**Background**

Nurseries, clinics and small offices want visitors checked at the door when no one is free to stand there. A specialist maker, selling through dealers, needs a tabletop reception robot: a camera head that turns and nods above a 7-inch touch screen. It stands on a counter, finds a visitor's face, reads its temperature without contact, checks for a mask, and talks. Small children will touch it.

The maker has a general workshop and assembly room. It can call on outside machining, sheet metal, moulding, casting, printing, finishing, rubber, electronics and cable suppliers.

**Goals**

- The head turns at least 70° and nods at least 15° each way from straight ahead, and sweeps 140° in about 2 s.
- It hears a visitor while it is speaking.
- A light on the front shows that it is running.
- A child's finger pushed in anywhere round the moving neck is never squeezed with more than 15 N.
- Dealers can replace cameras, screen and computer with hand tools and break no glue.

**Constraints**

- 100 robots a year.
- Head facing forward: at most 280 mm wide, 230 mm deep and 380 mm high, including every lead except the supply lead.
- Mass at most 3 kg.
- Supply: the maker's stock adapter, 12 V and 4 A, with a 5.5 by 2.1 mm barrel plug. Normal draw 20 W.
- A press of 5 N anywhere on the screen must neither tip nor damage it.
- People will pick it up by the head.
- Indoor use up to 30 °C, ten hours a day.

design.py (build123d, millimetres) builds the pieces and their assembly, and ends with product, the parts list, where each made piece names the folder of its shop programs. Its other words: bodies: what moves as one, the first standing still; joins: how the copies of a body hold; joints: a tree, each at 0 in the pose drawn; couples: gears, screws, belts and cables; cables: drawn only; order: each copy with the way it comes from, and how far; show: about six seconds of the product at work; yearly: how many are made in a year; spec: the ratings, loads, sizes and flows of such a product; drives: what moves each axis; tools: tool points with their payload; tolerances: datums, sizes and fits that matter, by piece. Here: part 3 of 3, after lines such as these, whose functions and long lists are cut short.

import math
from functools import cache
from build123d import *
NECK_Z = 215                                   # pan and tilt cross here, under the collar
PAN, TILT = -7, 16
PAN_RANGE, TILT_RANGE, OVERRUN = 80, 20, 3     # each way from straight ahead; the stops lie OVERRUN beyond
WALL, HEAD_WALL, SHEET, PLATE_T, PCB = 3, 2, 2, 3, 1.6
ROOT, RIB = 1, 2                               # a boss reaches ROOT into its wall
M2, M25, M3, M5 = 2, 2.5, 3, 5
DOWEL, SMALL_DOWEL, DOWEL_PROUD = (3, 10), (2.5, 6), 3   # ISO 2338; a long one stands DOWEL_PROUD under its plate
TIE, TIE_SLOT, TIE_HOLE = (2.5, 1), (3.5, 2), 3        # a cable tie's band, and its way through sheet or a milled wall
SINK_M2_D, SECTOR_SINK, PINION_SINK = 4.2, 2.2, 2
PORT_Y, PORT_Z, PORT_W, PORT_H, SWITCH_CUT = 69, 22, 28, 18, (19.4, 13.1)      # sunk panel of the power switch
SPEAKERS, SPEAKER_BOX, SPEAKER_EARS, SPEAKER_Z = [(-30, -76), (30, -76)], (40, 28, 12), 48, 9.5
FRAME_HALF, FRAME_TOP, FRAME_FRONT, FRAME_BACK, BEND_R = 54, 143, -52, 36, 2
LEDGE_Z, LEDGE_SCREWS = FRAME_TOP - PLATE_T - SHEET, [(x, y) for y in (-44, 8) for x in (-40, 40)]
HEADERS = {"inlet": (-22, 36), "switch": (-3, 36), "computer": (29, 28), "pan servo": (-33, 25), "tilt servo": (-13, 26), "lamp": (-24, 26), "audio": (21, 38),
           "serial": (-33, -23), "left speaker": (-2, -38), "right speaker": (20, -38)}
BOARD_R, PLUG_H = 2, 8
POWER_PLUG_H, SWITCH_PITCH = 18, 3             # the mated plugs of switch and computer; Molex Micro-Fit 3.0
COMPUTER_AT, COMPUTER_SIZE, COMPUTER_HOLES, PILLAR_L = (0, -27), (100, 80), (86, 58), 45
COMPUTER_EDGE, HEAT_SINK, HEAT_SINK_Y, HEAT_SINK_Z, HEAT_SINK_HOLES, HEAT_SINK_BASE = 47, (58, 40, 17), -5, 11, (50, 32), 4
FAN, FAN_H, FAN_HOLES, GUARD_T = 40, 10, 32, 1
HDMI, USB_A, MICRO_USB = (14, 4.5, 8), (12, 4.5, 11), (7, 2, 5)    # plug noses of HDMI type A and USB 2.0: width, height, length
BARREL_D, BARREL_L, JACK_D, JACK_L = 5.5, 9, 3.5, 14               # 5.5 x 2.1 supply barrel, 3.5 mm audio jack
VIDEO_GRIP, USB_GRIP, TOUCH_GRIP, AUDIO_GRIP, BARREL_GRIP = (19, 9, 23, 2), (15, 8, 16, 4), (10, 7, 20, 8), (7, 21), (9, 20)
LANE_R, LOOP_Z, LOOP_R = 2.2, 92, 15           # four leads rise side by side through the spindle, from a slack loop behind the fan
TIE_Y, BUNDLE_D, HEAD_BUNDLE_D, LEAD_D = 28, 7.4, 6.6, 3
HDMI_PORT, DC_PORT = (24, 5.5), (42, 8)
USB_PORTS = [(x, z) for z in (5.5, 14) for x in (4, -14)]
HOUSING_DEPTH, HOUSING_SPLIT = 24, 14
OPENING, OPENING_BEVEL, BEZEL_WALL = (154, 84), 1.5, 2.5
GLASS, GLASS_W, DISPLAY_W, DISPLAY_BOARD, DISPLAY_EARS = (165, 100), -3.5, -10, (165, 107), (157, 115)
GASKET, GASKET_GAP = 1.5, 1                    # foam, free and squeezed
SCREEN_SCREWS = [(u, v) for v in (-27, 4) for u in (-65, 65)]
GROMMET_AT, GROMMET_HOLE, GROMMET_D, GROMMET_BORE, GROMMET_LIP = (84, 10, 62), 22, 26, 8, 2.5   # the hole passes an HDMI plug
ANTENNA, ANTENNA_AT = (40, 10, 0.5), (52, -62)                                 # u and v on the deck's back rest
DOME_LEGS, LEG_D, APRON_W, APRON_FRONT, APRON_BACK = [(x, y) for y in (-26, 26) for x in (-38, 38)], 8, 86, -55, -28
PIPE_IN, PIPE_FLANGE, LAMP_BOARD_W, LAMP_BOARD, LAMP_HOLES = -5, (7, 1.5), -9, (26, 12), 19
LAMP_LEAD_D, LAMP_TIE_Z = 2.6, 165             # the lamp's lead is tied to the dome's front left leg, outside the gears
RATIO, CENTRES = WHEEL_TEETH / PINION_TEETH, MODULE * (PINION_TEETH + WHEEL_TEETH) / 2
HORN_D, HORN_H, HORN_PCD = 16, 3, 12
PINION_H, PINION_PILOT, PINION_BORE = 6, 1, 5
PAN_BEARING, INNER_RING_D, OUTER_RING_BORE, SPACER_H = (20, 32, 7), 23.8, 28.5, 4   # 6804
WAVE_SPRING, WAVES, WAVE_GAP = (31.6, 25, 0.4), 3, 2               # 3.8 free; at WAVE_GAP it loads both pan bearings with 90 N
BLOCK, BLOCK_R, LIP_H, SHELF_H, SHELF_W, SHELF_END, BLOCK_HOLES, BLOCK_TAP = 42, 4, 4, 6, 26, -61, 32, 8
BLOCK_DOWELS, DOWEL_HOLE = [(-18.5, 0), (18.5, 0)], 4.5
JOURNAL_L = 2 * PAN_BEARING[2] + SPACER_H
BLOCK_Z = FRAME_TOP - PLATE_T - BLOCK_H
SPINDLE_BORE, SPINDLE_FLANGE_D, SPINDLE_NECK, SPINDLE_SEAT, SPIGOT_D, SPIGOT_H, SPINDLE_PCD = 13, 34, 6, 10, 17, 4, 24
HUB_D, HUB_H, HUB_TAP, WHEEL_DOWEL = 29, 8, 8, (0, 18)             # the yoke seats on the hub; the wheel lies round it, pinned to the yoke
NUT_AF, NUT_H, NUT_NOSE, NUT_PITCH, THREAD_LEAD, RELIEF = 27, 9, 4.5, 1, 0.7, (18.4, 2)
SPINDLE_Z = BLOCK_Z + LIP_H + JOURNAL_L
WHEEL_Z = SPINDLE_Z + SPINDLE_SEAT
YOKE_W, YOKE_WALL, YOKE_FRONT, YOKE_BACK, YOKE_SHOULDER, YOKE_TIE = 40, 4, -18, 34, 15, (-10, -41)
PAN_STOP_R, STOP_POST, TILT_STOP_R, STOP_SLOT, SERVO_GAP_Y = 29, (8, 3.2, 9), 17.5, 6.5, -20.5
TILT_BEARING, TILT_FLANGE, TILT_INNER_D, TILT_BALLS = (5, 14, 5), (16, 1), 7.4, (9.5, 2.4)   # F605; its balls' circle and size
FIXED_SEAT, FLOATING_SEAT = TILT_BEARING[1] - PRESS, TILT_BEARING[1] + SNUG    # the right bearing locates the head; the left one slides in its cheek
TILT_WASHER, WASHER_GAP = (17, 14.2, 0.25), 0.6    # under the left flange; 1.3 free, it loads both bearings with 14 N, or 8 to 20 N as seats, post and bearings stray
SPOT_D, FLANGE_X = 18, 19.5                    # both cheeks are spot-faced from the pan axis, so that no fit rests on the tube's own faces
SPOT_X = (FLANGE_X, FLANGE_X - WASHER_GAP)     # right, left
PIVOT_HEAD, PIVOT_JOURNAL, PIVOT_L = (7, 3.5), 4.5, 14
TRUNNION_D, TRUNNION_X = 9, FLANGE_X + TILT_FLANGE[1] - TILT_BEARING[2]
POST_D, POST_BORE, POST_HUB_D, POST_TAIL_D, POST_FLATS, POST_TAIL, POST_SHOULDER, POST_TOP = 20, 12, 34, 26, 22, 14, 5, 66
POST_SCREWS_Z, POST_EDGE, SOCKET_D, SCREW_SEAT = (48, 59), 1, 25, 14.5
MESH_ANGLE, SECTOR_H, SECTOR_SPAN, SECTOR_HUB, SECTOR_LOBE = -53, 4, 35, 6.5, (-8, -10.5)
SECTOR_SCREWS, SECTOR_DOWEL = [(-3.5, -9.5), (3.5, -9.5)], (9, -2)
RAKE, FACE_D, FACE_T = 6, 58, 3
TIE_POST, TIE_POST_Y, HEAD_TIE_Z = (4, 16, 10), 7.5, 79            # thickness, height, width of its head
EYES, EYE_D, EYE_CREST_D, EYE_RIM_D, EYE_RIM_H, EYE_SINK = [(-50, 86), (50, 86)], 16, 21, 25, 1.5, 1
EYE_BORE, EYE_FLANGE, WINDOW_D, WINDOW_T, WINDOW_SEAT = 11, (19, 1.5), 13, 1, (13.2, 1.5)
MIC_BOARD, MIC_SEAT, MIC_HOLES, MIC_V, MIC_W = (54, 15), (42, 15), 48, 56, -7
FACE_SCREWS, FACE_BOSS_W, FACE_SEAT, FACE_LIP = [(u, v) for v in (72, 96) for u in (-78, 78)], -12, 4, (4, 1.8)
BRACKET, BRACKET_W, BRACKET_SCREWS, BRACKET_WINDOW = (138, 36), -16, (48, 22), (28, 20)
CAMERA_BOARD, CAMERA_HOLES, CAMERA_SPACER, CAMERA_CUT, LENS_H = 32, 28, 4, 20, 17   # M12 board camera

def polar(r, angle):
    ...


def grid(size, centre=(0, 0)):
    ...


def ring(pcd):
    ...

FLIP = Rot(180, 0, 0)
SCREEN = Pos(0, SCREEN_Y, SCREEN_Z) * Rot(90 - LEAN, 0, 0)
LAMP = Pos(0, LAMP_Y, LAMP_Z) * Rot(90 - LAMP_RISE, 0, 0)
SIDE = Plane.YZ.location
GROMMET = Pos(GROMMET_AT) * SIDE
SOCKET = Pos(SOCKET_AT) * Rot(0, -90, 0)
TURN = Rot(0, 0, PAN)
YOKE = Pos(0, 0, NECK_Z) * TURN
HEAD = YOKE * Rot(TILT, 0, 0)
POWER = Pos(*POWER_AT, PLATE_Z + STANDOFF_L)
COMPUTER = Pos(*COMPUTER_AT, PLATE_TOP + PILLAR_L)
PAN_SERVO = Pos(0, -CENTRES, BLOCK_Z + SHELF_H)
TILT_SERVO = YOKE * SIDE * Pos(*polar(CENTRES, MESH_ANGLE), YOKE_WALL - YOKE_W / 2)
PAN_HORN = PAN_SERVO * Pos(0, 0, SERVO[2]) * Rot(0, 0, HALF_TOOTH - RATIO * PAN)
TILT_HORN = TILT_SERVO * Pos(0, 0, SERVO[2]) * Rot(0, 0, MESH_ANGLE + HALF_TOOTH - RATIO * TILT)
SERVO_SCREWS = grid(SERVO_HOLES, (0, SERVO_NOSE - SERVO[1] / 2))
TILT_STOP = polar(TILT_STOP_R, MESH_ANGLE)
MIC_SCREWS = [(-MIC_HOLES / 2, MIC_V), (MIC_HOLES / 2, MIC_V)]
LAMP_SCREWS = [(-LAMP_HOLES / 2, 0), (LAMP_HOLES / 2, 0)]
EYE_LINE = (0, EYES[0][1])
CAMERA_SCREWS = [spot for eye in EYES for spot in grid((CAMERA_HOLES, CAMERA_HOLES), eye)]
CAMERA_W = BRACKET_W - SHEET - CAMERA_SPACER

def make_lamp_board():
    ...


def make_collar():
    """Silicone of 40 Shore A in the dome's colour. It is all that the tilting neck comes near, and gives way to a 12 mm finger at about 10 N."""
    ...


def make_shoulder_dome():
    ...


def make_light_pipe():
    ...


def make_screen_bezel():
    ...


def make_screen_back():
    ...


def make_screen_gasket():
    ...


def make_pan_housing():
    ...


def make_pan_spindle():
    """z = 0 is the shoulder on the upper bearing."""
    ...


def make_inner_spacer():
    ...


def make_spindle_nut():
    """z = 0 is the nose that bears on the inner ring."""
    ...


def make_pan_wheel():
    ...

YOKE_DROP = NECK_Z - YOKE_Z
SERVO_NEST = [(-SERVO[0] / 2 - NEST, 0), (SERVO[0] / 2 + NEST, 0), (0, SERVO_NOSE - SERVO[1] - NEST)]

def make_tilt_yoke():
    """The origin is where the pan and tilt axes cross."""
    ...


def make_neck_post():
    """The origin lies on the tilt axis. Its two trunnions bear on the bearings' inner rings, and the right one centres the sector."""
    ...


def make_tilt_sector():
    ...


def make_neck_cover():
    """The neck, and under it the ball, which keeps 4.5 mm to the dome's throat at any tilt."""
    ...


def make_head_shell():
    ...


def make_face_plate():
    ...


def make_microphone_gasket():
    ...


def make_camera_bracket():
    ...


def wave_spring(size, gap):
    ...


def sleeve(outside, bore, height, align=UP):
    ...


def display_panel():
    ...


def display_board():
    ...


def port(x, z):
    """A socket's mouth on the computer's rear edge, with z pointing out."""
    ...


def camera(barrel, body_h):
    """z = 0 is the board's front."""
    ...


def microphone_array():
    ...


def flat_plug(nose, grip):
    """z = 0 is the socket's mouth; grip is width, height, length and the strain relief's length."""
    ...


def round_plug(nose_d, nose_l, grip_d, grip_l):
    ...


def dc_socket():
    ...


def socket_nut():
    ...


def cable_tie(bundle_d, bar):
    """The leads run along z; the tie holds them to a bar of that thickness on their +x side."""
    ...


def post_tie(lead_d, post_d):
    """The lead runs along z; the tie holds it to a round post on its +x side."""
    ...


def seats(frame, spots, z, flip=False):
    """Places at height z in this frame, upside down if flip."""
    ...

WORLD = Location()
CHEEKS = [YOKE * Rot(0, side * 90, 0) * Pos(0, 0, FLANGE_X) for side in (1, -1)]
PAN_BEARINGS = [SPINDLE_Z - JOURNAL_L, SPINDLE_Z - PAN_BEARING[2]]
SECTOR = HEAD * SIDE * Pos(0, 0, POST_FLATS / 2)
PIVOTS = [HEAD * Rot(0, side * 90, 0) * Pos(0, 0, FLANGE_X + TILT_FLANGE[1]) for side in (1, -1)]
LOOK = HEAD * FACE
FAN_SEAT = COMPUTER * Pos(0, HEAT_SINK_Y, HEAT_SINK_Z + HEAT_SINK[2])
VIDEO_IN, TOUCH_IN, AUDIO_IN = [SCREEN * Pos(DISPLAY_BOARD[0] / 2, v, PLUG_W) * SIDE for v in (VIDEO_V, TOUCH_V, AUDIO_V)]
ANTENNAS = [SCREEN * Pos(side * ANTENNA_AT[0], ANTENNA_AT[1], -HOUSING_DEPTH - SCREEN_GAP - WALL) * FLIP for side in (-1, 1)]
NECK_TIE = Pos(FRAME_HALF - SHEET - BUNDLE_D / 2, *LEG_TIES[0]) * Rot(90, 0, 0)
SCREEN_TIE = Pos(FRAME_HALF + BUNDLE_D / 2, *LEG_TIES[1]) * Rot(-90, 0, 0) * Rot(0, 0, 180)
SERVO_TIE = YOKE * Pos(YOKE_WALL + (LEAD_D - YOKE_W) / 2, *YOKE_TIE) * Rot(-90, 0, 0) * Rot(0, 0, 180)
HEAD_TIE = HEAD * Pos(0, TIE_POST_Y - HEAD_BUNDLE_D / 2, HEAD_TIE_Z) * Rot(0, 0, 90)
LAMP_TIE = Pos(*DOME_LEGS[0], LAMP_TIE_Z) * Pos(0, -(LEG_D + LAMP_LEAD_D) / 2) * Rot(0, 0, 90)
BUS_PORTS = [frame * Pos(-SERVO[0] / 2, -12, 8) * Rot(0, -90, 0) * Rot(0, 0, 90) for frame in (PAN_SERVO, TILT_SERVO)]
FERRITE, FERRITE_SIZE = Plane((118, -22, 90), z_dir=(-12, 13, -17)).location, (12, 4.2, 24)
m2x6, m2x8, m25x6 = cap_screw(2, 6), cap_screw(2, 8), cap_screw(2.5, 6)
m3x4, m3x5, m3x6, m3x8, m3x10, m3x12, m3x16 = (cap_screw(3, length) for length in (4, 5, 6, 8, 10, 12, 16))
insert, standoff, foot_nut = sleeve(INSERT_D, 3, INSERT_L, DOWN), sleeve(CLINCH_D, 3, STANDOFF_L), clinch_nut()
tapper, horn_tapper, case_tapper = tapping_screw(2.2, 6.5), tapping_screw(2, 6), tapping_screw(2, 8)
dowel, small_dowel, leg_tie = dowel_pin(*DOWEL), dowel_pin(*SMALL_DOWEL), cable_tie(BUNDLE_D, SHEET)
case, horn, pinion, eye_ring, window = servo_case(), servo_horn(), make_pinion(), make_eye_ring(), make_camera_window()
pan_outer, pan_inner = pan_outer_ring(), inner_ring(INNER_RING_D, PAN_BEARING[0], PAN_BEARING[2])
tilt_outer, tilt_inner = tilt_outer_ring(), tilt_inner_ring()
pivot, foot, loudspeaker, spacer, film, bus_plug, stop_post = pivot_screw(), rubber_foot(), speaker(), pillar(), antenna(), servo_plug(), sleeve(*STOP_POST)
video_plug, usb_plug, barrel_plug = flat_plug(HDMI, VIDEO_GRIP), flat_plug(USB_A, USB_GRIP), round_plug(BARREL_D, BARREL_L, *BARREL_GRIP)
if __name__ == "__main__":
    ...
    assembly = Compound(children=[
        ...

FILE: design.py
        *[place * leg_tie for place in (SCREEN_TIE, NECK_TIE)],  # Cable tie
        SOCKET * dc_socket(),  # Supply socket-1
        SOCKET * Pos(0, 0, -WALL) * FLIP * socket_nut(),  # Socket nut-1
        *[place * film for place in ANTENNAS],  # Antenna
        WORLD * make_shoulder_dome(),  # Shoulder dome-1
        WORLD * make_collar(),  # Collar-1
        *[place * insert for place in seats(WORLD, DOME_LEGS, FRAME_TOP, True)],  # Dome insert
        *[place * m3x10 for place in seats(WORLD, DOME_LEGS, LEDGE_Z, True)],  # Dome screw
        LAMP * Pos(0, 0, PIPE_IN) * make_light_pipe(),  # Light pipe-1
        LAMP * Pos(0, 0, LAMP_BOARD_W - PCB) * make_lamp_board(),  # Lamp board-1
        *[place * tapper for place in seats(LAMP, LAMP_SCREWS, LAMP_BOARD_W - PCB, True)],  # Lamp screw
        LAMP_TIE * post_tie(LAMP_LEAD_D, LEG_D),  # Lamp tie-1
        SCREEN * make_screen_bezel(),  # Screen bezel-1
        *[place * insert for place in seats(SCREEN, grid(DISPLAY_EARS), DISPLAY_W, True)],  # Bezel insert
        SCREEN * Pos(0, 0, -BEZEL_WALL - GASKET) * make_screen_gasket(),  # Screen gasket-1
        SCREEN * display_panel(),  # Display panel-1
        SCREEN * display_board(),  # Display board-1
        SCREEN * make_screen_back(),  # Screen back-1
        *[place * m3x8 for place in seats(SCREEN, grid(DISPLAY_EARS), DISPLAY_W - PCB - WALL, True)],  # Bezel screw
        *[place * insert for place in seats(SCREEN, SCREEN_SCREWS, -HOUSING_DEPTH, True)],  # Screen insert
        *[place * m3x6 for place in seats(SCREEN, SCREEN_SCREWS, -HOUSING_DEPTH - SHEET, True)],  # Screen screw
        *[place * video_plug for place in (VIDEO_IN, COMPUTER * port(*HDMI_PORT))],  # Video plug
        TOUCH_IN * flat_plug(MICRO_USB, TOUCH_GRIP),  # Touch plug-1
        AUDIO_IN * round_plug(JACK_D, JACK_L, *AUDIO_GRIP),  # Audio plug-1
        *[COMPUTER * port(*spot) * usb_plug for spot in USB_PORTS],  # USB plug
        *[place * barrel_plug for place in (COMPUTER * port(*DC_PORT), SOCKET * Pos(0, 0, 2))],  # Supply plug
        FERRITE * sleeve(*FERRITE_SIZE),  # Ferrite-1
        Pos(0, 0, BLOCK_Z) * make_pan_housing(),  # Pan housing-1
        *[place * m3x8 for place in seats(WORLD, grid((BLOCK_HOLES, BLOCK_HOLES)), FRAME_TOP)],  # Housing screw
        *[place * small_dowel for place in seats(WORLD, BLOCK_DOWELS, FRAME_TOP - SMALL_DOWEL[1])],  # Housing dowel
        *[Pos(0, 0, z) * pan_outer for z in PAN_BEARINGS],  # Pan bearing outer ring
        *[Pos(0, 0, z) * pan_inner for z in PAN_BEARINGS],  # Pan bearing inner ring
        Pos(0, 0, SPINDLE_Z) * wave_spring(WAVE_SPRING, WAVE_GAP),  # Wave spring-1
        Pos(0, 0, PAN_BEARINGS[1] - SPACER_H) * make_inner_spacer(),  # Inner spacer-1
        TURN * Pos(0, 0, SPINDLE_Z) * make_pan_spindle(),  # Pan spindle-1
        TURN * Pos(0, 0, PAN_BEARINGS[0]) * make_spindle_nut(),  # Spindle nut-1
        TURN * Pos(0, 0, WHEEL_Z) * make_pan_wheel(),  # Pan wheel-1
        *[place * case for place in (PAN_SERVO, TILT_SERVO)],  # Servo
        *[place * bus_plug for place in BUS_PORTS],  # Servo plug
        *[place * horn for place in (PAN_HORN, TILT_HORN)],  # Servo horn
        *[place * Pos(0, 0, HORN_H) * pinion for place in (PAN_HORN, TILT_HORN)],  # Pinion
        *[place * horn_tapper for frame in (PAN_HORN, TILT_HORN) for place in seats(frame, ring(HORN_PCD), HORN_H + PINION_H - PINION_PILOT - PINION_SINK)],  # Pinion screw
        *[place * case_tapper for frame in (PAN_SERVO, TILT_SERVO) for place in seats(frame, SERVO_SCREWS, -YOKE_WALL, True)],  # Servo screw
        YOKE * make_tilt_yoke(),  # Tilt yoke-1
        *[place * m3x10 for place in seats(YOKE, ring(SPINDLE_PCD), YOKE_WALL - YOKE_DROP)],  # Yoke screw
        YOKE * Pos(*WHEEL_DOWEL, YOKE_WALL - YOKE_DROP - DOWEL[1]) * dowel,  # Wheel dowel-1
        *[place * small_dowel for place in seats(TILT_SERVO, SERVO_NEST, -YOKE_WALL)],  # Servo dowel
        SERVO_TIE * cable_tie(LEAD_D, YOKE_WALL),  # Yoke tie-1
        YOKE * Pos(0, PAN_STOP_R, -YOKE_DROP) * FLIP * m3x4,  # Pan stop screw-1
        *[place * tilt_outer for place in CHEEKS],  # Tilt bearing outer ring
        *[place * Pos(0, 0, TILT_FLANGE[1]) * tilt_inner for place in CHEEKS],  # Tilt bearing inner ring
        CHEEKS[1] * Pos(0, 0, -WASHER_GAP) * wave_spring(TILT_WASHER, WASHER_GAP),  # Wave washer-1
        *[place * pivot for place in PIVOTS],  # Pivot screw
        HEAD * make_neck_post(),  # Neck post-1
        SECTOR * make_tilt_sector(),  # Tilt sector-1
        SECTOR * Pos(*SECTOR_DOWEL, -SMALL_DOWEL[1] / 2) * small_dowel,  # Sector dowel-1
        *[place * m2x6 for place in seats(SECTOR, SECTOR_SCREWS, SECTOR_H - SECTOR_SINK)],  # Sector screw
        SECTOR * Pos(*TILT_STOP, SECTOR_H) * m3x4,  # Tilt stop screw-1
        HEAD * make_neck_cover(),  # Neck cover-1
        HEAD * make_head_shell(),  # Head shell-1

        *[HEAD * Pos(0, -SCREW_SEAT, z) * Rot(90, 0, 0) * m3x8 for z in POST_SCREWS_Z],  # Post screw
        HEAD_TIE * cable_tie(HEAD_BUNDLE_D, TIE_POST[0]),  # Head tie-1
        LOOK * make_face_plate(),  # Face plate-1
        *[place * insert for place in seats(LOOK, FACE_SCREWS, FACE_BOSS_W, True)],  # Face insert
        *[place * m3x8 for place in seats(LOOK, FACE_SCREWS, FACE_BOSS_W - FACE_SEAT, True)],  # Face screw
        *[place * eye_ring for place in seats(LOOK, EYES, -FACE_T)],  # Eye ring
        LOOK * Pos(*EYES[0], -EYE_SINK - WINDOW_SEAT[1]) * window,  # Camera window-1
        LOOK * Pos(*EYES[1], -EYE_SINK - WINDOW_SEAT[1]) * window,  # Thermal window-1
        LOOK * Pos(0, MIC_V, MIC_W + GASKET_GAP - GASKET) * make_microphone_gasket(),  # Microphone gasket-1
        LOOK * Pos(0, MIC_V, MIC_W) * microphone_array(),  # Microphone array-1
        *[place * tapper for place in seats(LOOK, MIC_SCREWS, MIC_W - PCB, True)],  # Microphone screw
        LOOK * Pos(0, 0, BRACKET_W - SHEET) * make_camera_bracket(),  # Camera bracket-1
        *[place * insert for place in seats(LOOK, grid(BRACKET_SCREWS, EYE_LINE), BRACKET_W, True)],  # Bracket insert
        *[place * m3x6 for place in seats(LOOK, grid(BRACKET_SCREWS, EYE_LINE), BRACKET_W - SHEET, True)],  # Bracket screw
        LOOK * Pos(*EYES[0], CAMERA_W) * camera(14, 6),  # Colour camera-1
        LOOK * Pos(*EYES[1], CAMERA_W) * camera(12, 11),  # Thermal camera-1
        *[place * m2x8 for place in seats(LOOK, CAMERA_SCREWS, CAMERA_W - PCB, True)],  # Camera screw
    ])


# ================================================================ product
def copies(name, last, first=1):
    return [f"{name}-{k}" for k in range(first, last + 1)]


def spot(frame, x=0, y=0, z=0):
    return [round(c, 3) for c in (frame * Pos(x, y, z)).position]


def way(frame, x=0, y=0, z=1):
    return [round(c, 5) for c in ((frame * Pos(x, y, z)).position - frame.position).normalized()]


def put(names, direction=None, travel=20):
    names = [names] if isinstance(names, str) else names
    return {"put": names, "from": list(direction), "travel": travel} if direction else {"put": names}


def tied(*names):
    return {"put": list(names), "in_place": "tied"}


def made(name, material, finish, **more):
    return {name: {"folder": name.lower().replace(" ", "_"), "material": material, "finish": finish, **more}}


def bought(kind, *names, **more):
    return {name: {"bought": kind, **more} for name in names}


def thread(d, pitch, start, end, male=False):
    return {"male": male, "d": d, "pitch": pitch, "from": list(start), "to": list(end)}


def tapped(d, pitch, spots, z0, z1):
    return [thread(d, pitch, (x, y, z0), (x, y, z1)) for x, y in spots]


def header(name, aside=0, height=PLUG_H):
    """Where a lead leaves its plug on the power board."""
    return ["base", spot(POWER * Pos(aside, 0), *HEADERS[name], PCB + height), [0, 0, 1]]


def tall_header(name, aside=0):
    """From the socket straight up through a power plug."""
    return [header(name, aside), header(name, aside, POWER_PLUG_H)]


def leaves(frame, z, body="base"):
    return [body, spot(frame, 0, 0, z), way(frame)]


def enters(frame, z, body="base"):
    return [body, spot(frame, 0, 0, z), way(frame, 0, 0, -1)]


def via(*points):
    return [["base", list(p)] for p in points]


def lead(d, finish, *through):
    return {"d": d, "finish": finish, "through": list(through)}


def in_lane(frame, lane, body="base", r=LANE_R):
    """A lead's place in a bundle that runs along the frame's z."""
    return leaves(frame * Pos(*polar(r, lane)), 0, body)


def up_the_spindle(lane):
    """From the tie on the right leg, round two free quarter bends, and up the spindle in its lane."""
    across, x = Rot(0, -90, 0), NECK_TIE.position.X
    frames = [Pos(x, y, LOOP_Z) * Rot(0, 0, 90) * across for y in (TIE_Y + WALL, LOOP_R)] + [Pos(a, 0, LOOP_Z) * across for a in (x - LOOP_R, LOOP_R)]
    return [*(in_lane(frame, lane) for frame in (*frames, Pos(0, 0, LOOP_Z + LOOP_R))), in_lane(YOKE * Pos(0, 0, -YOKE_DROP), lane, "yoke")]


def in_head(*points):
    return [["head", spot(LOOK, *point)] for point in points]


def head_lead(usb, lane, tied_lane, rise, loop, socket):
    """A USB lead from the computer, through the frame's tie, spindle, post and the head's tie, and round a service loop to its socket behind the face."""
    return lead(LEAD_D, BLACK, leaves(COMPUTER * port(*USB_PORTS[usb]), sum(USB_GRIP[2:])), *via(*rise), *up_the_spindle(lane),
                *(in_lane(HEAD * Pos(0, 0, z), lane, "head") for z in (-POST_TAIL, POST_TOP - POST_D)), in_lane(HEAD_TIE, tied_lane, "head", (HEAD_BUNDLE_D - LEAD_D) / 2),
                *in_head(*loop), ["head", spot(LOOK, *socket), FORWARD])


def through_grommet(lane):
    """From outside, through the grommet, and round to the tie on the right leg."""
    return [*(in_lane(GROMMET * Pos(0, 0, z) * Rot(0, 180, 0), lane, r=2) for z in (GROMMET_LIP + 1, -WALL - 2 * GROMMET_LIP)), in_lane(SCREEN_TIE, lane, r=2)]


WHITE, FACE_GREY, NECK_GREY, BLACK = "#ebeae3 paint", "#cfccc1 paint", "#d6d5cf paint", "black rubber"
UPWARD, DOWNWARD, RIGHT, LEFT, REAR = [0, 0, 1], [0, 0, -1], [1, 0, 0], [-1, 0, 0], [0, 1, 0]
EAR, OTHER_EAR, NECK_UP = way(YOKE, 1, 0, 0), way(YOKE, -1, 0, 0), way(HEAD)
FORWARD, BEHIND_FACE, BEHIND_SCREEN, BEHIND_LAMP = way(LOOK), way(LOOK, 0, 0, -1), way(SCREEN, 0, 0, -1), way(LAMP, 0, 0, -1)
INSERTS = {"Deck insert": ("Base deck-1", 1), "Torso insert": ("Torso shell-1", 4), "Dome insert": ("Shoulder dome-1", 4), "Bezel insert": ("Screen bezel-1", 4),
           "Screen insert": ("Screen back-1", 4), "Face insert": ("Face plate-1", 4), "Bracket insert": ("Face plate-1", 4)}
SERVO_NAME = "Dynamixel XC330-M288-T servo, 5 V 1.8 A, 0.93 N m, 288:1, with magnetic encoder"
DISPLAY_NAME = "7 inch HDMI touch display 1024 x 600, 5 V 2.5 W"
COMPUTER_NAME = "Jetson Nano computer with heat sink and wireless card, 5 V 10 W"

product = {
    "name": "Tabletop reception robot",
    "yearly": 100,
    "pieces": {
        **made("Base tub", "ABS", WHITE), **made("Base deck", "ABS", WHITE), **made("Torso shell", "ABS", WHITE),
        **made("Screen bezel", "PA12", WHITE), **made("Screen back", "PA12", WHITE), **made("Shoulder dome", "PA12", NECK_GREY),
        **made("Neck cover", "PA12", NECK_GREY), **made("Head shell", "PA12", "#dcdad1 paint"), **made("Face plate", "PA12", FACE_GREY),
        **made("Collar", "silicone", "#d6d5cf plastic"),
        **made("Eye ring", "ABS", "black plastic"), **made("Camera window", "acrylic", "clear"), **made("Light pipe", "acrylic", "#5fe08a plastic"),
        **made("Screen gasket", "foam", "black foam"), **made("Microphone gasket", "foam", "black foam"),
        **made("Base plate", "steel DC01", "zinc steel"), **made("Neck plate", "steel DC01", "zinc steel"),
        **made("Left leg", "aluminium 5052-H32", "aluminium"), **made("Right leg", "aluminium 5052-H32", "aluminium"),
        **made("Camera bracket", "aluminium 5052-H32", "aluminium"),
        **made("Pan housing", "aluminium 6061-T6", "anodised aluminium"), **made("Tilt yoke", "aluminium 6063-T6", "#1b1b1d anodised"),
        **made("Neck post", "aluminium 6061-T6", "black anodised aluminium"),
        **made("Pan spindle", "aluminium 7075-T6", "aluminium", threads=[thread(PAN_BEARING[0], NUT_PITCH, (0, 0, -JOURNAL_L - NUT_H), (0, 0, -JOURNAL_L), True)]),
        **made("Spindle nut", "brass C360", "brass", threads=[thread(PAN_BEARING[0], NUT_PITCH, (0, 0, 0), (0, 0, -NUT_H))]),
        **made("Inner spacer", "aluminium 6061-T6", "aluminium"),
        **made("Pan wheel", "acetal (POM)", "white plastic"), **made("Tilt sector", "steel C45", "blackened steel"), **made("Pinion", "brass C360", "brass"),
        **made("Power board", "FR4", "green"), **made("Lamp board", "FR4", "green"),
        # case and horn have plain 1.6 mm holes for the servo's own tapping screws
        **bought(SERVO_NAME, "Servo", finish="black plastic", grams=21), **bought(SERVO_NAME, "Servo horn", finish="black plastic", grams=2),
        **bought("BEARING 6804", "Pan bearing outer ring", "Pan bearing inner ring"),
        **bought("wave spring for 32 mm bearings, 3.8 free, 90 N at 2", "Wave spring", finish="steel", material="spring steel", flexible=True),
        **bought("wave washer 14.2 x 17 x 0.25, 1.3 free, 30 N/mm", "Wave washer", finish="steel", material="spring steel", flexible=True),
        **bought("flanged ball bearing F605ZZ 5 x 14 x 5", "Tilt bearing outer ring", "Tilt bearing inner ring", finish="steel", material="bearing steel 100Cr6"),
        **bought("bearing shaft screw 5 x 14, M5 x 9.5 thread, low head, hex socket", "Pivot screw", finish="blackened steel", material="alloy steel 42CrMo4",
                 threads=[thread(M5, 0.8, (0, 0, -PIVOT_JOURNAL), (0, 0, -PIVOT_L), True)]),
        **bought("round spacer 3.2 x 8 x 9", "Stop post", finish="steel", material="stainless steel 303"),
        **bought(DISPLAY_NAME, "Display panel", finish="#10141a plastic", grams=195),
        **bought(DISPLAY_NAME, "Display board", finish="#1c4f9c plastic", grams=70),
        **bought(COMPUTER_NAME, "Computer", finish="#1f5a34 plastic", grams=80, threads=tapped(2, 0.4, grid(HEAT_SINK_HOLES, (0, HEAT_SINK_Y)), HEAT_SINK_Z, HEAT_SINK_Z - 3)),
        **bought(COMPUTER_NAME, "Heat sink", finish="black anodised aluminium", material="aluminium 6063-T6", grams=62,
             threads=tapped(3, 0.5, grid((FAN_HOLES, FAN_HOLES)), HEAT_SINK[2], HEAT_SINK[2] - 8)),
        **bought("fan 40 x 10, 5 V 0.5 W", "Fan", finish="black plastic", grams=14),
        **bought("finger guard for a 40 mm fan", "Fan guard", finish="steel", material="stainless steel 304"),
        **bought("hex spacer M2.5 x 45, male-female", "Computer pillar", finish="brass", material="brass C360",
             threads=[thread(2.5, 0.45, (0, 0, 0), (0, 0, -4), True), thread(2.5, 0.45, (0, 0, PILLAR_L), (0, 0, PILLAR_L - 7))]),
        **bought("boxed speaker 40 x 28, 8 ohm 2 W", "Speaker", finish="black plastic", grams=18),
        **bought("USB colour camera 2 MP, 32 x 32 board, M12 lens, 5 V 1 W", "Colour camera", finish="black plastic", grams=15),
        **bought("USB thermal camera 160 x 120, 32 x 32 board, 5 V 0.7 W", "Thermal camera", finish="black plastic", grams=16),
        **bought("infrared window 13 x 1, chalcogenide glass", "Thermal window", finish="#15151a plastic", material="glass", grams=0.6),
        **bought("USB microphone array, 2 MEMS microphones, 5 V 0.2 W", "Microphone array", finish="#1f5a34 plastic", grams=3),
        **bought("film antenna 2.4 and 5 GHz, 40 x 10, self-adhesive", "Antenna", finish="black plastic", grams=1),
        **bought("HDMI plug, moulded on its lead", "Video plug", finish="black plastic", grams=9),
        **bought("USB-A plug, moulded on its lead", "USB plug", finish="black plastic", grams=6),
        **bought("micro-USB plug, moulded on its lead", "Touch plug", finish="black plastic", grams=3),
        **bought("3.5 mm audio plug, moulded on its lead", "Audio plug", finish="black plastic", grams=3),
        **bought("barrel plug 5.5 x 2.1, 5 A, moulded on its lead", "Supply plug", finish="black plastic", grams=4),
        **bought("JST EH plug, 3 poles, 3 A, crimped on its lead", "Servo plug", finish="white plastic", grams=0.3),
        **bought("ferrite sleeve 12 x 24, moulded on its lead", "Ferrite", finish="black plastic", grams=9),
        **bought("slit rubber grommet for a 22 mm hole, bore 8", "Grommet", finish="#4a4a46 rubber", material="rubber EPDM"),
        **bought("cable tie 2.5 x 100", "Cable tie", "Yoke tie", "Head tie", "Lamp tie", finish="black plastic", material="PA6"),
        **bought("conical rubber foot 18 x 5.5, self-adhesive", "Foot", finish="#2b2b2b rubber", material="rubber"),
        **bought("JACK 5.5x2.1", "Supply socket"), **bought("ISO4035 M8x1", "Socket nut"), **bought("SWITCH rocker", "Power switch"),
        **bought("INSERT M3x4", *INSERTS), **bought("STANDOFF M3x8", "Board standoff"), **bought("CLINCH M3", "Frame nut"),
        **bought("ISO2338 3x10", "Base dowel", "Neck dowel", "Wheel dowel"), **bought("ISO2338 2.5x6", "Housing dowel", "Servo dowel", "Sector dowel"),
        **bought("TAPPING 2.2x6.5", "Speaker screw", "Lamp screw", "Microphone screw"), **bought("TAPPING 2x6", "Pinion screw"), **bought("TAPPING 2x8", "Servo screw"),
        **bought("ISO4762 M2x6", "Sector screw", "Heat sink screw"), **bought("ISO4762 M2x8", "Camera screw"),
        **bought("ISO4762 M2.5x6", "Computer screw"), **bought("ISO4762 M3x4", "Pan stop screw", "Tilt stop screw"),
        **bought("ISO4762 M3x5", "Ledge screw"), **bought("ISO4762 M3x6", "Plate screw", "Board screw", "Screen screw", "Bracket screw"),
        **bought("ISO4762 M3x8", "Frame screw", "Deck screw", "Bezel screw", "Housing screw", "Post screw", "Face screw"), **bought("ISO4762 M3x10", "Dome screw", "Yoke screw"),
        **bought("ISO4762 M3x12", "Torso screw", "Stop post screw"), **bought("ISO4762 M3x16", "Fan screw"),
    },
    "bodies": {
        "base": [],
        "yoke": ["Pan spindle-1", "Spindle nut-1", "Inner spacer-1", *copies("Pan bearing inner ring", 2), "Pan wheel-1", "Tilt yoke-1", *copies("Yoke screw", 4),
                 "Pan stop screw-1", "Servo-2", "Servo plug-2", *copies("Servo screw", 8, 5), *copies("Tilt bearing outer ring", 2),
                 "Wheel dowel-1", *copies("Servo dowel", 3), "Yoke tie-1", "Wave washer-1"],
        "head": ["Neck post-1", *copies("Pivot screw", 2), *copies("Tilt bearing inner ring", 2), "Sector dowel-1", "Head tie-1",
                 "Tilt sector-1", *copies("Sector screw", 2), "Tilt stop screw-1",
                 "Neck cover-1", "Head shell-1", *copies("Post screw", 2), "Face plate-1", *copies("Face insert", 4), *copies("Face screw", 4), *copies("Eye ring", 2),
                 "Camera window-1", "Thermal window-1", "Microphone gasket-1", "Microphone array-1", *copies("Microphone screw", 2), "Camera bracket-1",
                 *copies("Bracket insert", 4), *copies("Bracket screw", 4), "Colour camera-1", "Thermal camera-1", *copies("Camera screw", 8)],
        "pan pinion": ["Servo horn-1", "Pinion-1", *copies("Pinion screw", 4)],
        "tilt pinion": ["Servo horn-2", "Pinion-2", *copies("Pinion screw", 8, 5)],
    },
    "joins": [
        # the inserts are knurled and melted in
        *[[copy, host, "press"] for name, (host, count) in INSERTS.items() for copy in copies(name, count)],
        # the standoffs and the frame's nuts are self-clinching
        *[[copy, "Base plate-1", "press"] for copy in copies("Board standoff", 4) + copies("Base dowel", 2)],
        *[[copy, leg, "press"] for copy, leg in zip(copies("Frame nut", 4), ["Left leg-1", "Right leg-1"] * 2)],
        *[[copy, "Neck plate-1", "press"] for copy in copies("Neck dowel", 2)], *[[copy, "Pan housing-1", "press"] for copy in copies("Housing dowel", 2)],
        *[[copy, "Tilt yoke-1", "press"] for copy in ["Tilt bearing outer ring-1", *copies("Servo dowel", 3), "Wheel dowel-1"]],
        ["Sector dowel-1", "Neck post-1", "press"], ["Collar-1", "Shoulder dome-1", "snap"],
        *[[copy, "Right leg-1", "tie"] for copy in copies("Cable tie", 2)], ["Yoke tie-1", "Tilt yoke-1", "tie"], ["Head tie-1", "Head shell-1", "tie"],
        ["Lamp tie-1", "Shoulder dome-1", "tie"],
        *[[copy, "Face plate-1", "glue"] for copy in copies("Eye ring", 2)],
        ["Camera window-1", "Eye ring-1", "glue"], ["Thermal window-1", "Eye ring-2", "glue"], ["Light pipe-1", "Shoulder dome-1", "glue"],
        # feet, antennas and gaskets stick by their own adhesive backs
        *[[copy, "Base tub-1", "glue"] for copy in copies("Foot", 4)],
        *[[copy, "Base deck-1", "glue"] for copy in copies("Antenna", 2)],
        ["Microphone gasket-1", "Face plate-1", "glue"], ["Screen gasket-1", "Screen bezel-1", "glue"],
        ["Power switch-1", "Base tub-1", "snap"],
        # plugs are held by their sockets' contact springs and pull out by hand
        *[[copy, "Display board-1", "press"] for copy in ("Video plug-1", "Touch plug-1", "Audio plug-1")],
        *[[copy, "Computer-1", "press"] for copy in ("Video plug-2", "Supply plug-1", *copies("USB plug", 4))],
        ["Supply plug-2", "Supply socket-1", "press"], *[[f"Servo plug-{k}", f"Servo-{k}", "press"] for k in (1, 2)],
    ],
    "joints": [
        {"name": "pan", "type": "hinge", "on": "base", "moves": "yoke", "at": [0, 0, PAN_BEARINGS[1]], "axis": UPWARD, "range": [-PAN_RANGE - PAN, PAN_RANGE - PAN]},
        {"name": "tilt", "type": "hinge", "on": "yoke", "moves": "head", "at": [0, 0, NECK_Z], "axis": EAR, "range": [-TILT_RANGE - TILT, TILT_RANGE - TILT]},
        {"name": "pan pinion", "type": "hinge", "on": "base", "moves": "pan pinion", "at": spot(PAN_HORN), "axis": UPWARD},
        {"name": "tilt pinion", "type": "hinge", "on": "yoke", "moves": "tilt pinion", "at": spot(TILT_HORN), "axis": EAR},
    ],
    "couples": [
        {"follows": "pan pinion", "drive": "pan", "ratio": -RATIO, "between": ["Pinion-1", "Pan wheel-1"]},
        {"follows": "tilt pinion", "drive": "tilt", "ratio": -RATIO, "between": ["Pinion-2", "Tilt sector-1"]},
    ],
    # Each servo stalls at 0.93 N m, gives 0.78 at its limit of 1.5 A, and lasts at a fifth of its stall; the 2:1 spur stage passes 90%.
    # Neck and head stay 12 mm or more from the hard dome up to the stops, and the ball keeps one gap to its throat. The only gap that closes is the one to the
    # soft collar, whose rim gives way at about 10 N whatever the drive does. Switched off, the head may sink to its stop.
    "drives": [
        {"joint": "pan", "by": ["Servo-1", "Servo horn-1"], "rated": 0.33, "peak": 1.4, "speed": 90, "brake": False},
        {"joint": "tilt", "by": ["Servo-2", "Servo horn-2"], "rated": 0.33, "peak": 1.4, "speed": 60, "brake": False},
    ],
    "tools": [{"on": "Colour camera-1", "at": spot(LOOK, *EYES[0], CAMERA_W + LENS_H), "payload_kg": 0}],
    # Rails
    #   12 V 4 A    outside adapter (100 to 240 V) > supply socket > power board J1 > fuse > rocker switch on J2, which cuts everything, drives too
    #   5 V 3 A     converter U1 > J3 > computer; its USB ports feed display (0.5 A), cameras (0.35 A) and microphones, its fan header the fan
    #   5 V 4 A     converter U2 > J4 > pan servo, and J10 > tilt servo (each limits itself to 1.5 A); also amplifier U3 and the lamp on J6
    # Signals
    #   servos, with their own drivers and encoders: one-wire bus on J4 and J10, from the computer's serial port on J5 through buffer U4
    #   cameras and microphones: three USB leads through spindle and post; display: HDMI and USB leads, outside; antennas: two coaxial leads
    #   speakers: J8 and J9 from amplifier U3, fed on J7 by the display's audio socket. The robot has no brakes and no stop button.
    # Plugs, all keyed and unlike but the speakers' and the servos': J1 JST VH (10 A), J2 Molex Micro-Fit (5 A), J3 XT30 (15 A), J4 and J10 JST EH (3 A), J6 JST GH as on the lamp board,
    #   J5 JST PH of 4 poles, J7 of 3, J8 and J9 of 2
    # The neck's USB leads are robot cable for 360 degrees of twist a metre, the tilt servo's three loose silicone cores. They are tied at both ends, and take the pan's
    # twist over 260 mm (USB) and 180 mm (servo) of free length. The inlet's lead reaches the torso when that is drawn right off, the head's leads the face at 100 mm.
    "cables": [
        lead(3, BLACK, leaves(SOCKET, 2 + BARREL_GRIP[1]), *via((-128, 10, 86), (-160, 4, 64), (-215, -8, 18)), ["base", [-270, -20, 1.5], LEFT]),
        lead(3, "red rubber", header("inlet"), *via((-24, 43, 50), (-28, 56, 72), (-24, 61, 100), (-18, 59, 128), (-31, 53, 144), (-45, 47, 128), (-48, 49, 100),
                                                    (-52, 47, 72), (-60, 34, 58), (-62, 18, 62)), ["base", [-59, 10, 75], UPWARD], ["base", spot(SOCKET, 0, 0, -13), LEFT]),
        *[lead(1.8, "red rubber", *tall_header("switch", side * SWITCH_PITCH / 2), ["base", [HEADERS["switch"][0] + side * 8, 41, 47], [side, 0.4, 0]],
               ["base", [HEADERS["switch"][0] + side * 14, 46, 39], [-0.1 * side, 0.45, -0.9]], ["base", [side * 3.5, PORT_Y - 14, PORT_Z + 2.4], [-0.3 * side, 0.2, -0.95]]) for side in (-1, 1)],
        lead(3, "red rubber", *tall_header("computer"), ["base", [35.5, 41, 49], [0.55, 0.85, 0.1]], ["base", [42, 51, 58.5], UPWARD],
             enters(COMPUTER * port(*DC_PORT), BARREL_GRIP[1])),
        lead(3, BLACK, header("pan servo"), *via((-34, 29, 60), (-34, 28, 95), (-34, 12, 117), (-34, -20, 124), (-30, -40, 129)), enters(BUS_PORTS[0], 2.5)),
        lead(LEAD_D, BLACK, header("tilt servo"), *via((-20, 34, 48), (-27, 36, 63), (-28, 36, 86), (-20, 37, 106), (0, 39, 117)),
             ["base", [33, 41, 118], RIGHT], ["base", [46, 43, 106], DOWNWARD], *up_the_spindle(315),
             ["yoke", spot(YOKE, 5.5, -13, -45), way(YOKE, 0, -1, 0)], ["yoke", spot(YOKE, -4.5, -23, -43), OTHER_EAR], leaves(SERVO_TIE, -WALL, "yoke"), leaves(SERVO_TIE, RIB, "yoke"),
             enters(BUS_PORTS[1], 2.5, "yoke")),
        lead(2, BLACK, header("serial"), *via((-33, -33, 41), (-33, -56, 48), (-35, -67, 62), (-40, -63, 78), (-43, -52, 81)), ["base", spot(COMPUTER, -43, -17, PCB + 8), DOWNWARD]),
        lead(LAMP_LEAD_D, BLACK, header("lamp"), *via((-26, 28, 60), (-27, 26, 88), (-30, 8, 106), (-36, -30, 112), (-38, -51, 124)), ["base", [-38, -55, 141], UPWARD],
             ["base", [-38, -42, 153], REAR], *(leaves(LAMP_TIE, side * TIE[0] / 2) for side in (-1, 1)),
             ["base", [-27, -33, 177], RIGHT], ["base", [-10, -33, 177], RIGHT], ["base", [0, -32, 187], UPWARD], ["base", spot(LAMP, 0, 0, LAMP_BOARD_W - PCB - 6), way(LAMP)]),
        *[lead(2, BLACK, header(name), *via((HEADERS[name][0] + x / 6, -44, 39), (x * 0.9, -67, 36)), ["base", [x, y, SPEAKER_Z + SPEAKER_BOX[2]], DOWNWARD])
          for name, (x, y) in zip(("left speaker", "right speaker"), SPEAKERS)],
        lead(1.8, BLACK, ["base", spot(FAN_SEAT, FAN / 2, 8, 5), RIGHT], *via((36, -24, 84)), ["base", spot(COMPUTER, 42, 3, PCB), DOWNWARD]),
        *[lead(1.1, BLACK, leaves(place * Pos(-side * (ANTENNA[0] / 2 - WALL), 0), ANTENNA[2]), *via((side * 28, -69, 60), (side * 18, -66, 67)),
               ["base", spot(COMPUTER, side * 12, -27.5, 9.5), REAR]) for side, place in zip((-1, 1), ANTENNAS)],
        lead(4, BLACK, leaves(VIDEO_IN, sum(VIDEO_GRIP[2:])), *via((123, -66, 139), (127, -44, 114)), leaves(FERRITE, 0), leaves(FERRITE, FERRITE_SIZE[2]), *through_grommet(90),
             *via((54, 49, 66)), ["base", [38, 62, 66], LEFT], enters(COMPUTER * port(*HDMI_PORT), sum(VIDEO_GRIP[2:]))),
        lead(3, BLACK, leaves(TOUCH_IN, sum(TOUCH_GRIP[2:])), *via((123, -67, 124), (130, -40, 96), (122, -8, 70), (103, 8, 62)), *through_grommet(210),
             *via((56, 50, 60), (40, 63, 59), (16, 61, 61)), enters(COMPUTER * port(*USB_PORTS[0]), sum(USB_GRIP[2:]))),
        lead(2.5, BLACK, leaves(AUDIO_IN, AUDIO_GRIP[1]), *via((118, -75, 116), (123, -54, 97), (117, -24, 68), (101, 3, 59)), *through_grommet(330),
             *via((54, 47, 56), (41, 58, 55), (26, 50, 56), (21, 41, 44)), ["base", header("audio")[1], DOWNWARD]),
        head_lead(3, 135, 60, [(-10, 54, 79), (8, 60, 86), (32, 51, 90)], [(-8, 104, -56), (-30, 114, -66), (-52, 102, -75), (-54, 82, -68), (-50, 78, -45)],
                  (EYES[0][0], EYES[0][1] - 8, CAMERA_W - PCB - 4)),
        head_lead(2, 45, 300, [(8, 52, 81), (20, 52, 93), (37, 48, 95)], [(8, 104, -56), (30, 114, -66), (52, 102, -75), (54, 82, -68), (50, 78, -45)],
                  (EYES[1][0], EYES[1][1] - 8, CAMERA_W - PCB - 4)),
        head_lead(1, 225, 180, [(-11, 56, 68), (4, 66, 76), (28, 60, 85), (46, 48, 90)],
                  [(0, 104, -48), (12, 115, -39), (27, 106, -33), (22, 90, -31), (0, 88, -30), (-20, 82, -32), (-25, 66, -34), (-13, 56, -32)], (0, MIC_V, MIC_W - PCB - 4)),
    ],
    # The metal threads of both joints take thread locker; the servos' tapping screws go in dry. The teeth are greased.
    # Wiring: speakers, switch and serial lead are plugged into the power board before the deck goes on, the antennas into the computer before the neck. The leads of
    # servos, lamp and audio are plugged in behind the computer, ahead of its own plugs. The head's leads are fed up through spindle and post by their small plugs.
    # With the torso still drawn back, the inlet's lead is plugged in and the screen's leads are passed out through its side; the slit grommet goes round them last.
    # The lamp's lead is plugged into its board and tied to the dome's leg before the dome goes on, and is led down over the neck plate's front edge.
    "order": [
        *[{"group": name, "steps": [put([f"Servo-{k}", f"Servo horn-{k}"]), put(f"Pinion-{k}", axis), put(copies("Pinion screw", 4 * k, 4 * k - 3), axis)]}
          for name, k, axis in (("pan servo", 1, UPWARD), ("tilt servo", 2, EAR))],
        {"group": "post", "steps": [put("Neck post-1"), put("Sector dowel-1", EAR), put("Tilt sector-1", EAR), put(copies("Sector screw", 2), EAR)]},
        # the right tilt bearing is pressed into the bare yoke with retaining compound, its cheek on an anvil; the left one slides in, greased, once the post is there
        {"group": "left bearing", "steps": [put(["Tilt bearing outer ring-2", "Tilt bearing inner ring-2"]), put("Wave washer-1", EAR)]},
        {"group": "yoke", "steps": [
            put("Tilt yoke-1"), put(["Tilt bearing outer ring-1", "Tilt bearing inner ring-1"], EAR),
            put(copies("Servo dowel", 3), OTHER_EAR), put("Wheel dowel-1", DOWNWARD), put("Pan stop screw-1", DOWNWARD)]},
        *[{"group": leg.lower(), "steps": [put(f"{leg}-1"), put(copies("Frame nut", 4)[k::2], UPWARD)]} for k, leg in enumerate(("Left leg", "Right leg"))],
        {"group": "frame", "steps": [put("Neck plate-1"), put(copies("Neck dowel", 2), UPWARD), put(copies("Stop post", 2), UPWARD), put(copies("Stop post screw", 2), UPWARD),
                                     put("@left leg", DOWNWARD), put("@right leg", DOWNWARD), put(copies("Ledge screw", 4), DOWNWARD, 135)]},
        {"group": "dome", "steps": [put("Shoulder dome-1"), put(copies("Dome insert", 4), DOWNWARD), put("Light pipe-1", BEHIND_LAMP),
                                    put("Lamp board-1", BEHIND_LAMP), put(copies("Lamp screw", 2), BEHIND_LAMP), tied("Lamp tie-1"), put("Collar-1", UPWARD)]},
        {"group": "neck", "steps": [
            put("Pan housing-1"), put(copies("Housing dowel", 2), UPWARD), put(["Pan bearing outer ring-1", "Pan bearing inner ring-1"], UPWARD, 25), put("Inner spacer-1", UPWARD),
            put(["Pan bearing outer ring-2", "Pan bearing inner ring-2"], UPWARD), put("Wave spring-1", UPWARD), put("@pan servo", UPWARD, 30), put(copies("Servo screw", 4), DOWNWARD),
            put("Servo plug-1", LEFT, 10),
            put("@frame", UPWARD, 150), put("Pan spindle-1", UPWARD, 45), put(copies("Housing screw", 4), UPWARD), put("Spindle nut-1", DOWNWARD, 110),
            put("Pan wheel-1", UPWARD), put("@yoke", UPWARD), put(copies("Yoke screw", 4), UPWARD, 75),
            put("@tilt servo", UPWARD, 65), put(copies("Servo screw", 8, 5), OTHER_EAR), put("Servo plug-2", way(YOKE, 0, -1, 0), 30), tied("Yoke tie-1"),
            put("@post", way(YOKE * SIDE, *polar(-1, MESH_ANGLE), 0), 45), put("Pivot screw-1", EAR),
            put("@left bearing", OTHER_EAR), put("Pivot screw-2", OTHER_EAR), put("Tilt stop screw-1", EAR),
            put("Neck cover-1", NECK_UP, 70), {"put": ["@dome"], "path": [[0, 0, 5], [0, -3, 0], [c * 130 for c in NECK_UP]]}, put(copies("Dome screw", 4), DOWNWARD, 135)]},
        {"group": "chassis", "steps": [put("Base plate-1"), put(copies("Board standoff", 4), DOWNWARD), put(copies("Base dowel", 2), UPWARD), put("Power board-1", UPWARD),
                                       put(copies("Board screw", 4), UPWARD), put(copies("Computer pillar", 4), UPWARD)]},
        {"group": "deck", "steps": [put("Base deck-1"), put("Deck insert-1", DOWNWARD), put(copies("Antenna", 2), BEHIND_SCREEN)]},
        {"group": "screen back", "steps": [put("Screen back-1"), put(copies("Screen insert", 4), BEHIND_SCREEN)]},
        {"group": "screen", "steps": [put("Screen bezel-1"), put(copies("Bezel insert", 4), BEHIND_SCREEN), put("Screen gasket-1", BEHIND_SCREEN),
                                      put(["Display panel-1", "Display board-1"], BEHIND_SCREEN), put("@screen back", BEHIND_SCREEN),
                                      put(copies("Bezel screw", 4), BEHIND_SCREEN)]},
        {"group": "torso", "steps": [put("Torso shell-1"), put(copies("Torso insert", 4), DOWNWARD), put("Supply socket-1", LEFT), put("Socket nut-1", RIGHT)]},
        {"group": "face", "steps": [
            put("Face plate-1"), put(copies("Face insert", 4) + copies("Bracket insert", 4), BEHIND_FACE), put(copies("Eye ring", 2), BEHIND_FACE),
            put(["Camera window-1", "Thermal window-1"], FORWARD), put("Microphone gasket-1", BEHIND_FACE), put("Microphone array-1", BEHIND_FACE),
            put(copies("Microphone screw", 2), BEHIND_FACE), put("Camera bracket-1", BEHIND_FACE), put(copies("Bracket screw", 4), BEHIND_FACE),
            put(["Colour camera-1", "Thermal camera-1"], BEHIND_FACE), put(copies("Camera screw", 8), BEHIND_FACE)]},
        put("Base tub-1"), put(copies("Foot", 4), DOWNWARD), put(copies("Speaker", 2), UPWARD, 40), put(copies("Speaker screw", 4), UPWARD, 40), put("Power switch-1", REAR, 35),
        put("@chassis", UPWARD, 40), put(copies("Plate screw", 4), DOWNWARD), put("@deck", UPWARD, 30), put("Deck screw-1", DOWNWARD, 45),
        put(["Computer-1", "Heat sink-1"], UPWARD), put(copies("Heat sink screw", 4), UPWARD, 30), put(copies("Computer screw", 4), UPWARD),
        put("Fan-1", UPWARD), put("Fan guard-1", UPWARD), put(copies("Fan screw", 4), UPWARD),
        put("@neck", UPWARD, 100), put(copies("Frame screw", 4), DOWNWARD), put(["Video plug-2", "Supply plug-1", *copies("USB plug", 4)], REAR), tied(*copies("Cable tie", 2)),
        {"put": ["@screen"], "path": [[c * 28 for c in way(SCREEN, 0, 1, 0)], [c * 50 for c in way(SCREEN)]]}, put(copies("Screen screw", 4), BEHIND_SCREEN),
        put("@torso", REAR, 180), put(copies("Torso screw", 4), DOWNWARD, 55), put("Grommet-1", RIGHT),
        put(["Video plug-1", "Touch plug-1", "Audio plug-1"], RIGHT, 35), put("Ferrite-1", RIGHT), put("Supply plug-2", LEFT),
        put("Head shell-1", NECK_UP, 50), put(copies("Post screw", 2), way(HEAD, 0, -1, 0), 55), tied("Head tie-1"),
        put("@face", FORWARD, 100), put(copies("Face screw", 4), BEHIND_FACE, 90),
    ],
    "show": [
        {"light": True, "seconds": 0.3},
        {"move": {"pan": 52, "tilt": -TILT}, "seconds": 1.1}, {"move": {"tilt": -34}, "seconds": 0.7}, {"move": {"pan": -45, "tilt": -20}, "seconds": 1.7},
        {"move": {"pan": -PAN, "tilt": -24}, "seconds": 0.9}, {"move": {"tilt": 3}, "seconds": 0.7}, {"move": {"pan": 0, "tilt": 0}, "seconds": 0.6},
    ],
    # the sizes that set the wave washer's gap
    "tolerances": {
        "Tilt yoke": {"general": "ISO 2768-mK", "datums": [[0, YOKE_FRONT + WALL, -YOKE_DROP], [SPIGOT_D / 2, 0, YOKE_WALL / 2 - YOKE_DROP]],
                      "features": [*({"at": [side * x, 0, (SPOT_D + TILT_FLANGE[0]) / 4], "place": 0.05} for side, x in zip((1, -1), SPOT_X)),
                                   {"at": [YOKE_W / 2 - YOKE_WALL / 2, 0, FIXED_SEAT / 2], "size": [-0.013, 0.005]}]},    # 14 N7
        "Neck post": {"general": "ISO 2768-mK", "features": [{"at": [side * TRUNNION_X, 0, (M5 + TILT_INNER_D) / 4], "place": 0.05} for side in (1, -1)]},
    },
    "spec": {"size": [233, 202, 337], "grams": 2500, "volts": 12, "watts": 20,
             "loads": [{"on": "Display panel-1", "newtons": 5, "way": BEHIND_SCREEN, "at": spot(SCREEN, 0, 0, GLASS_W)}]},
}
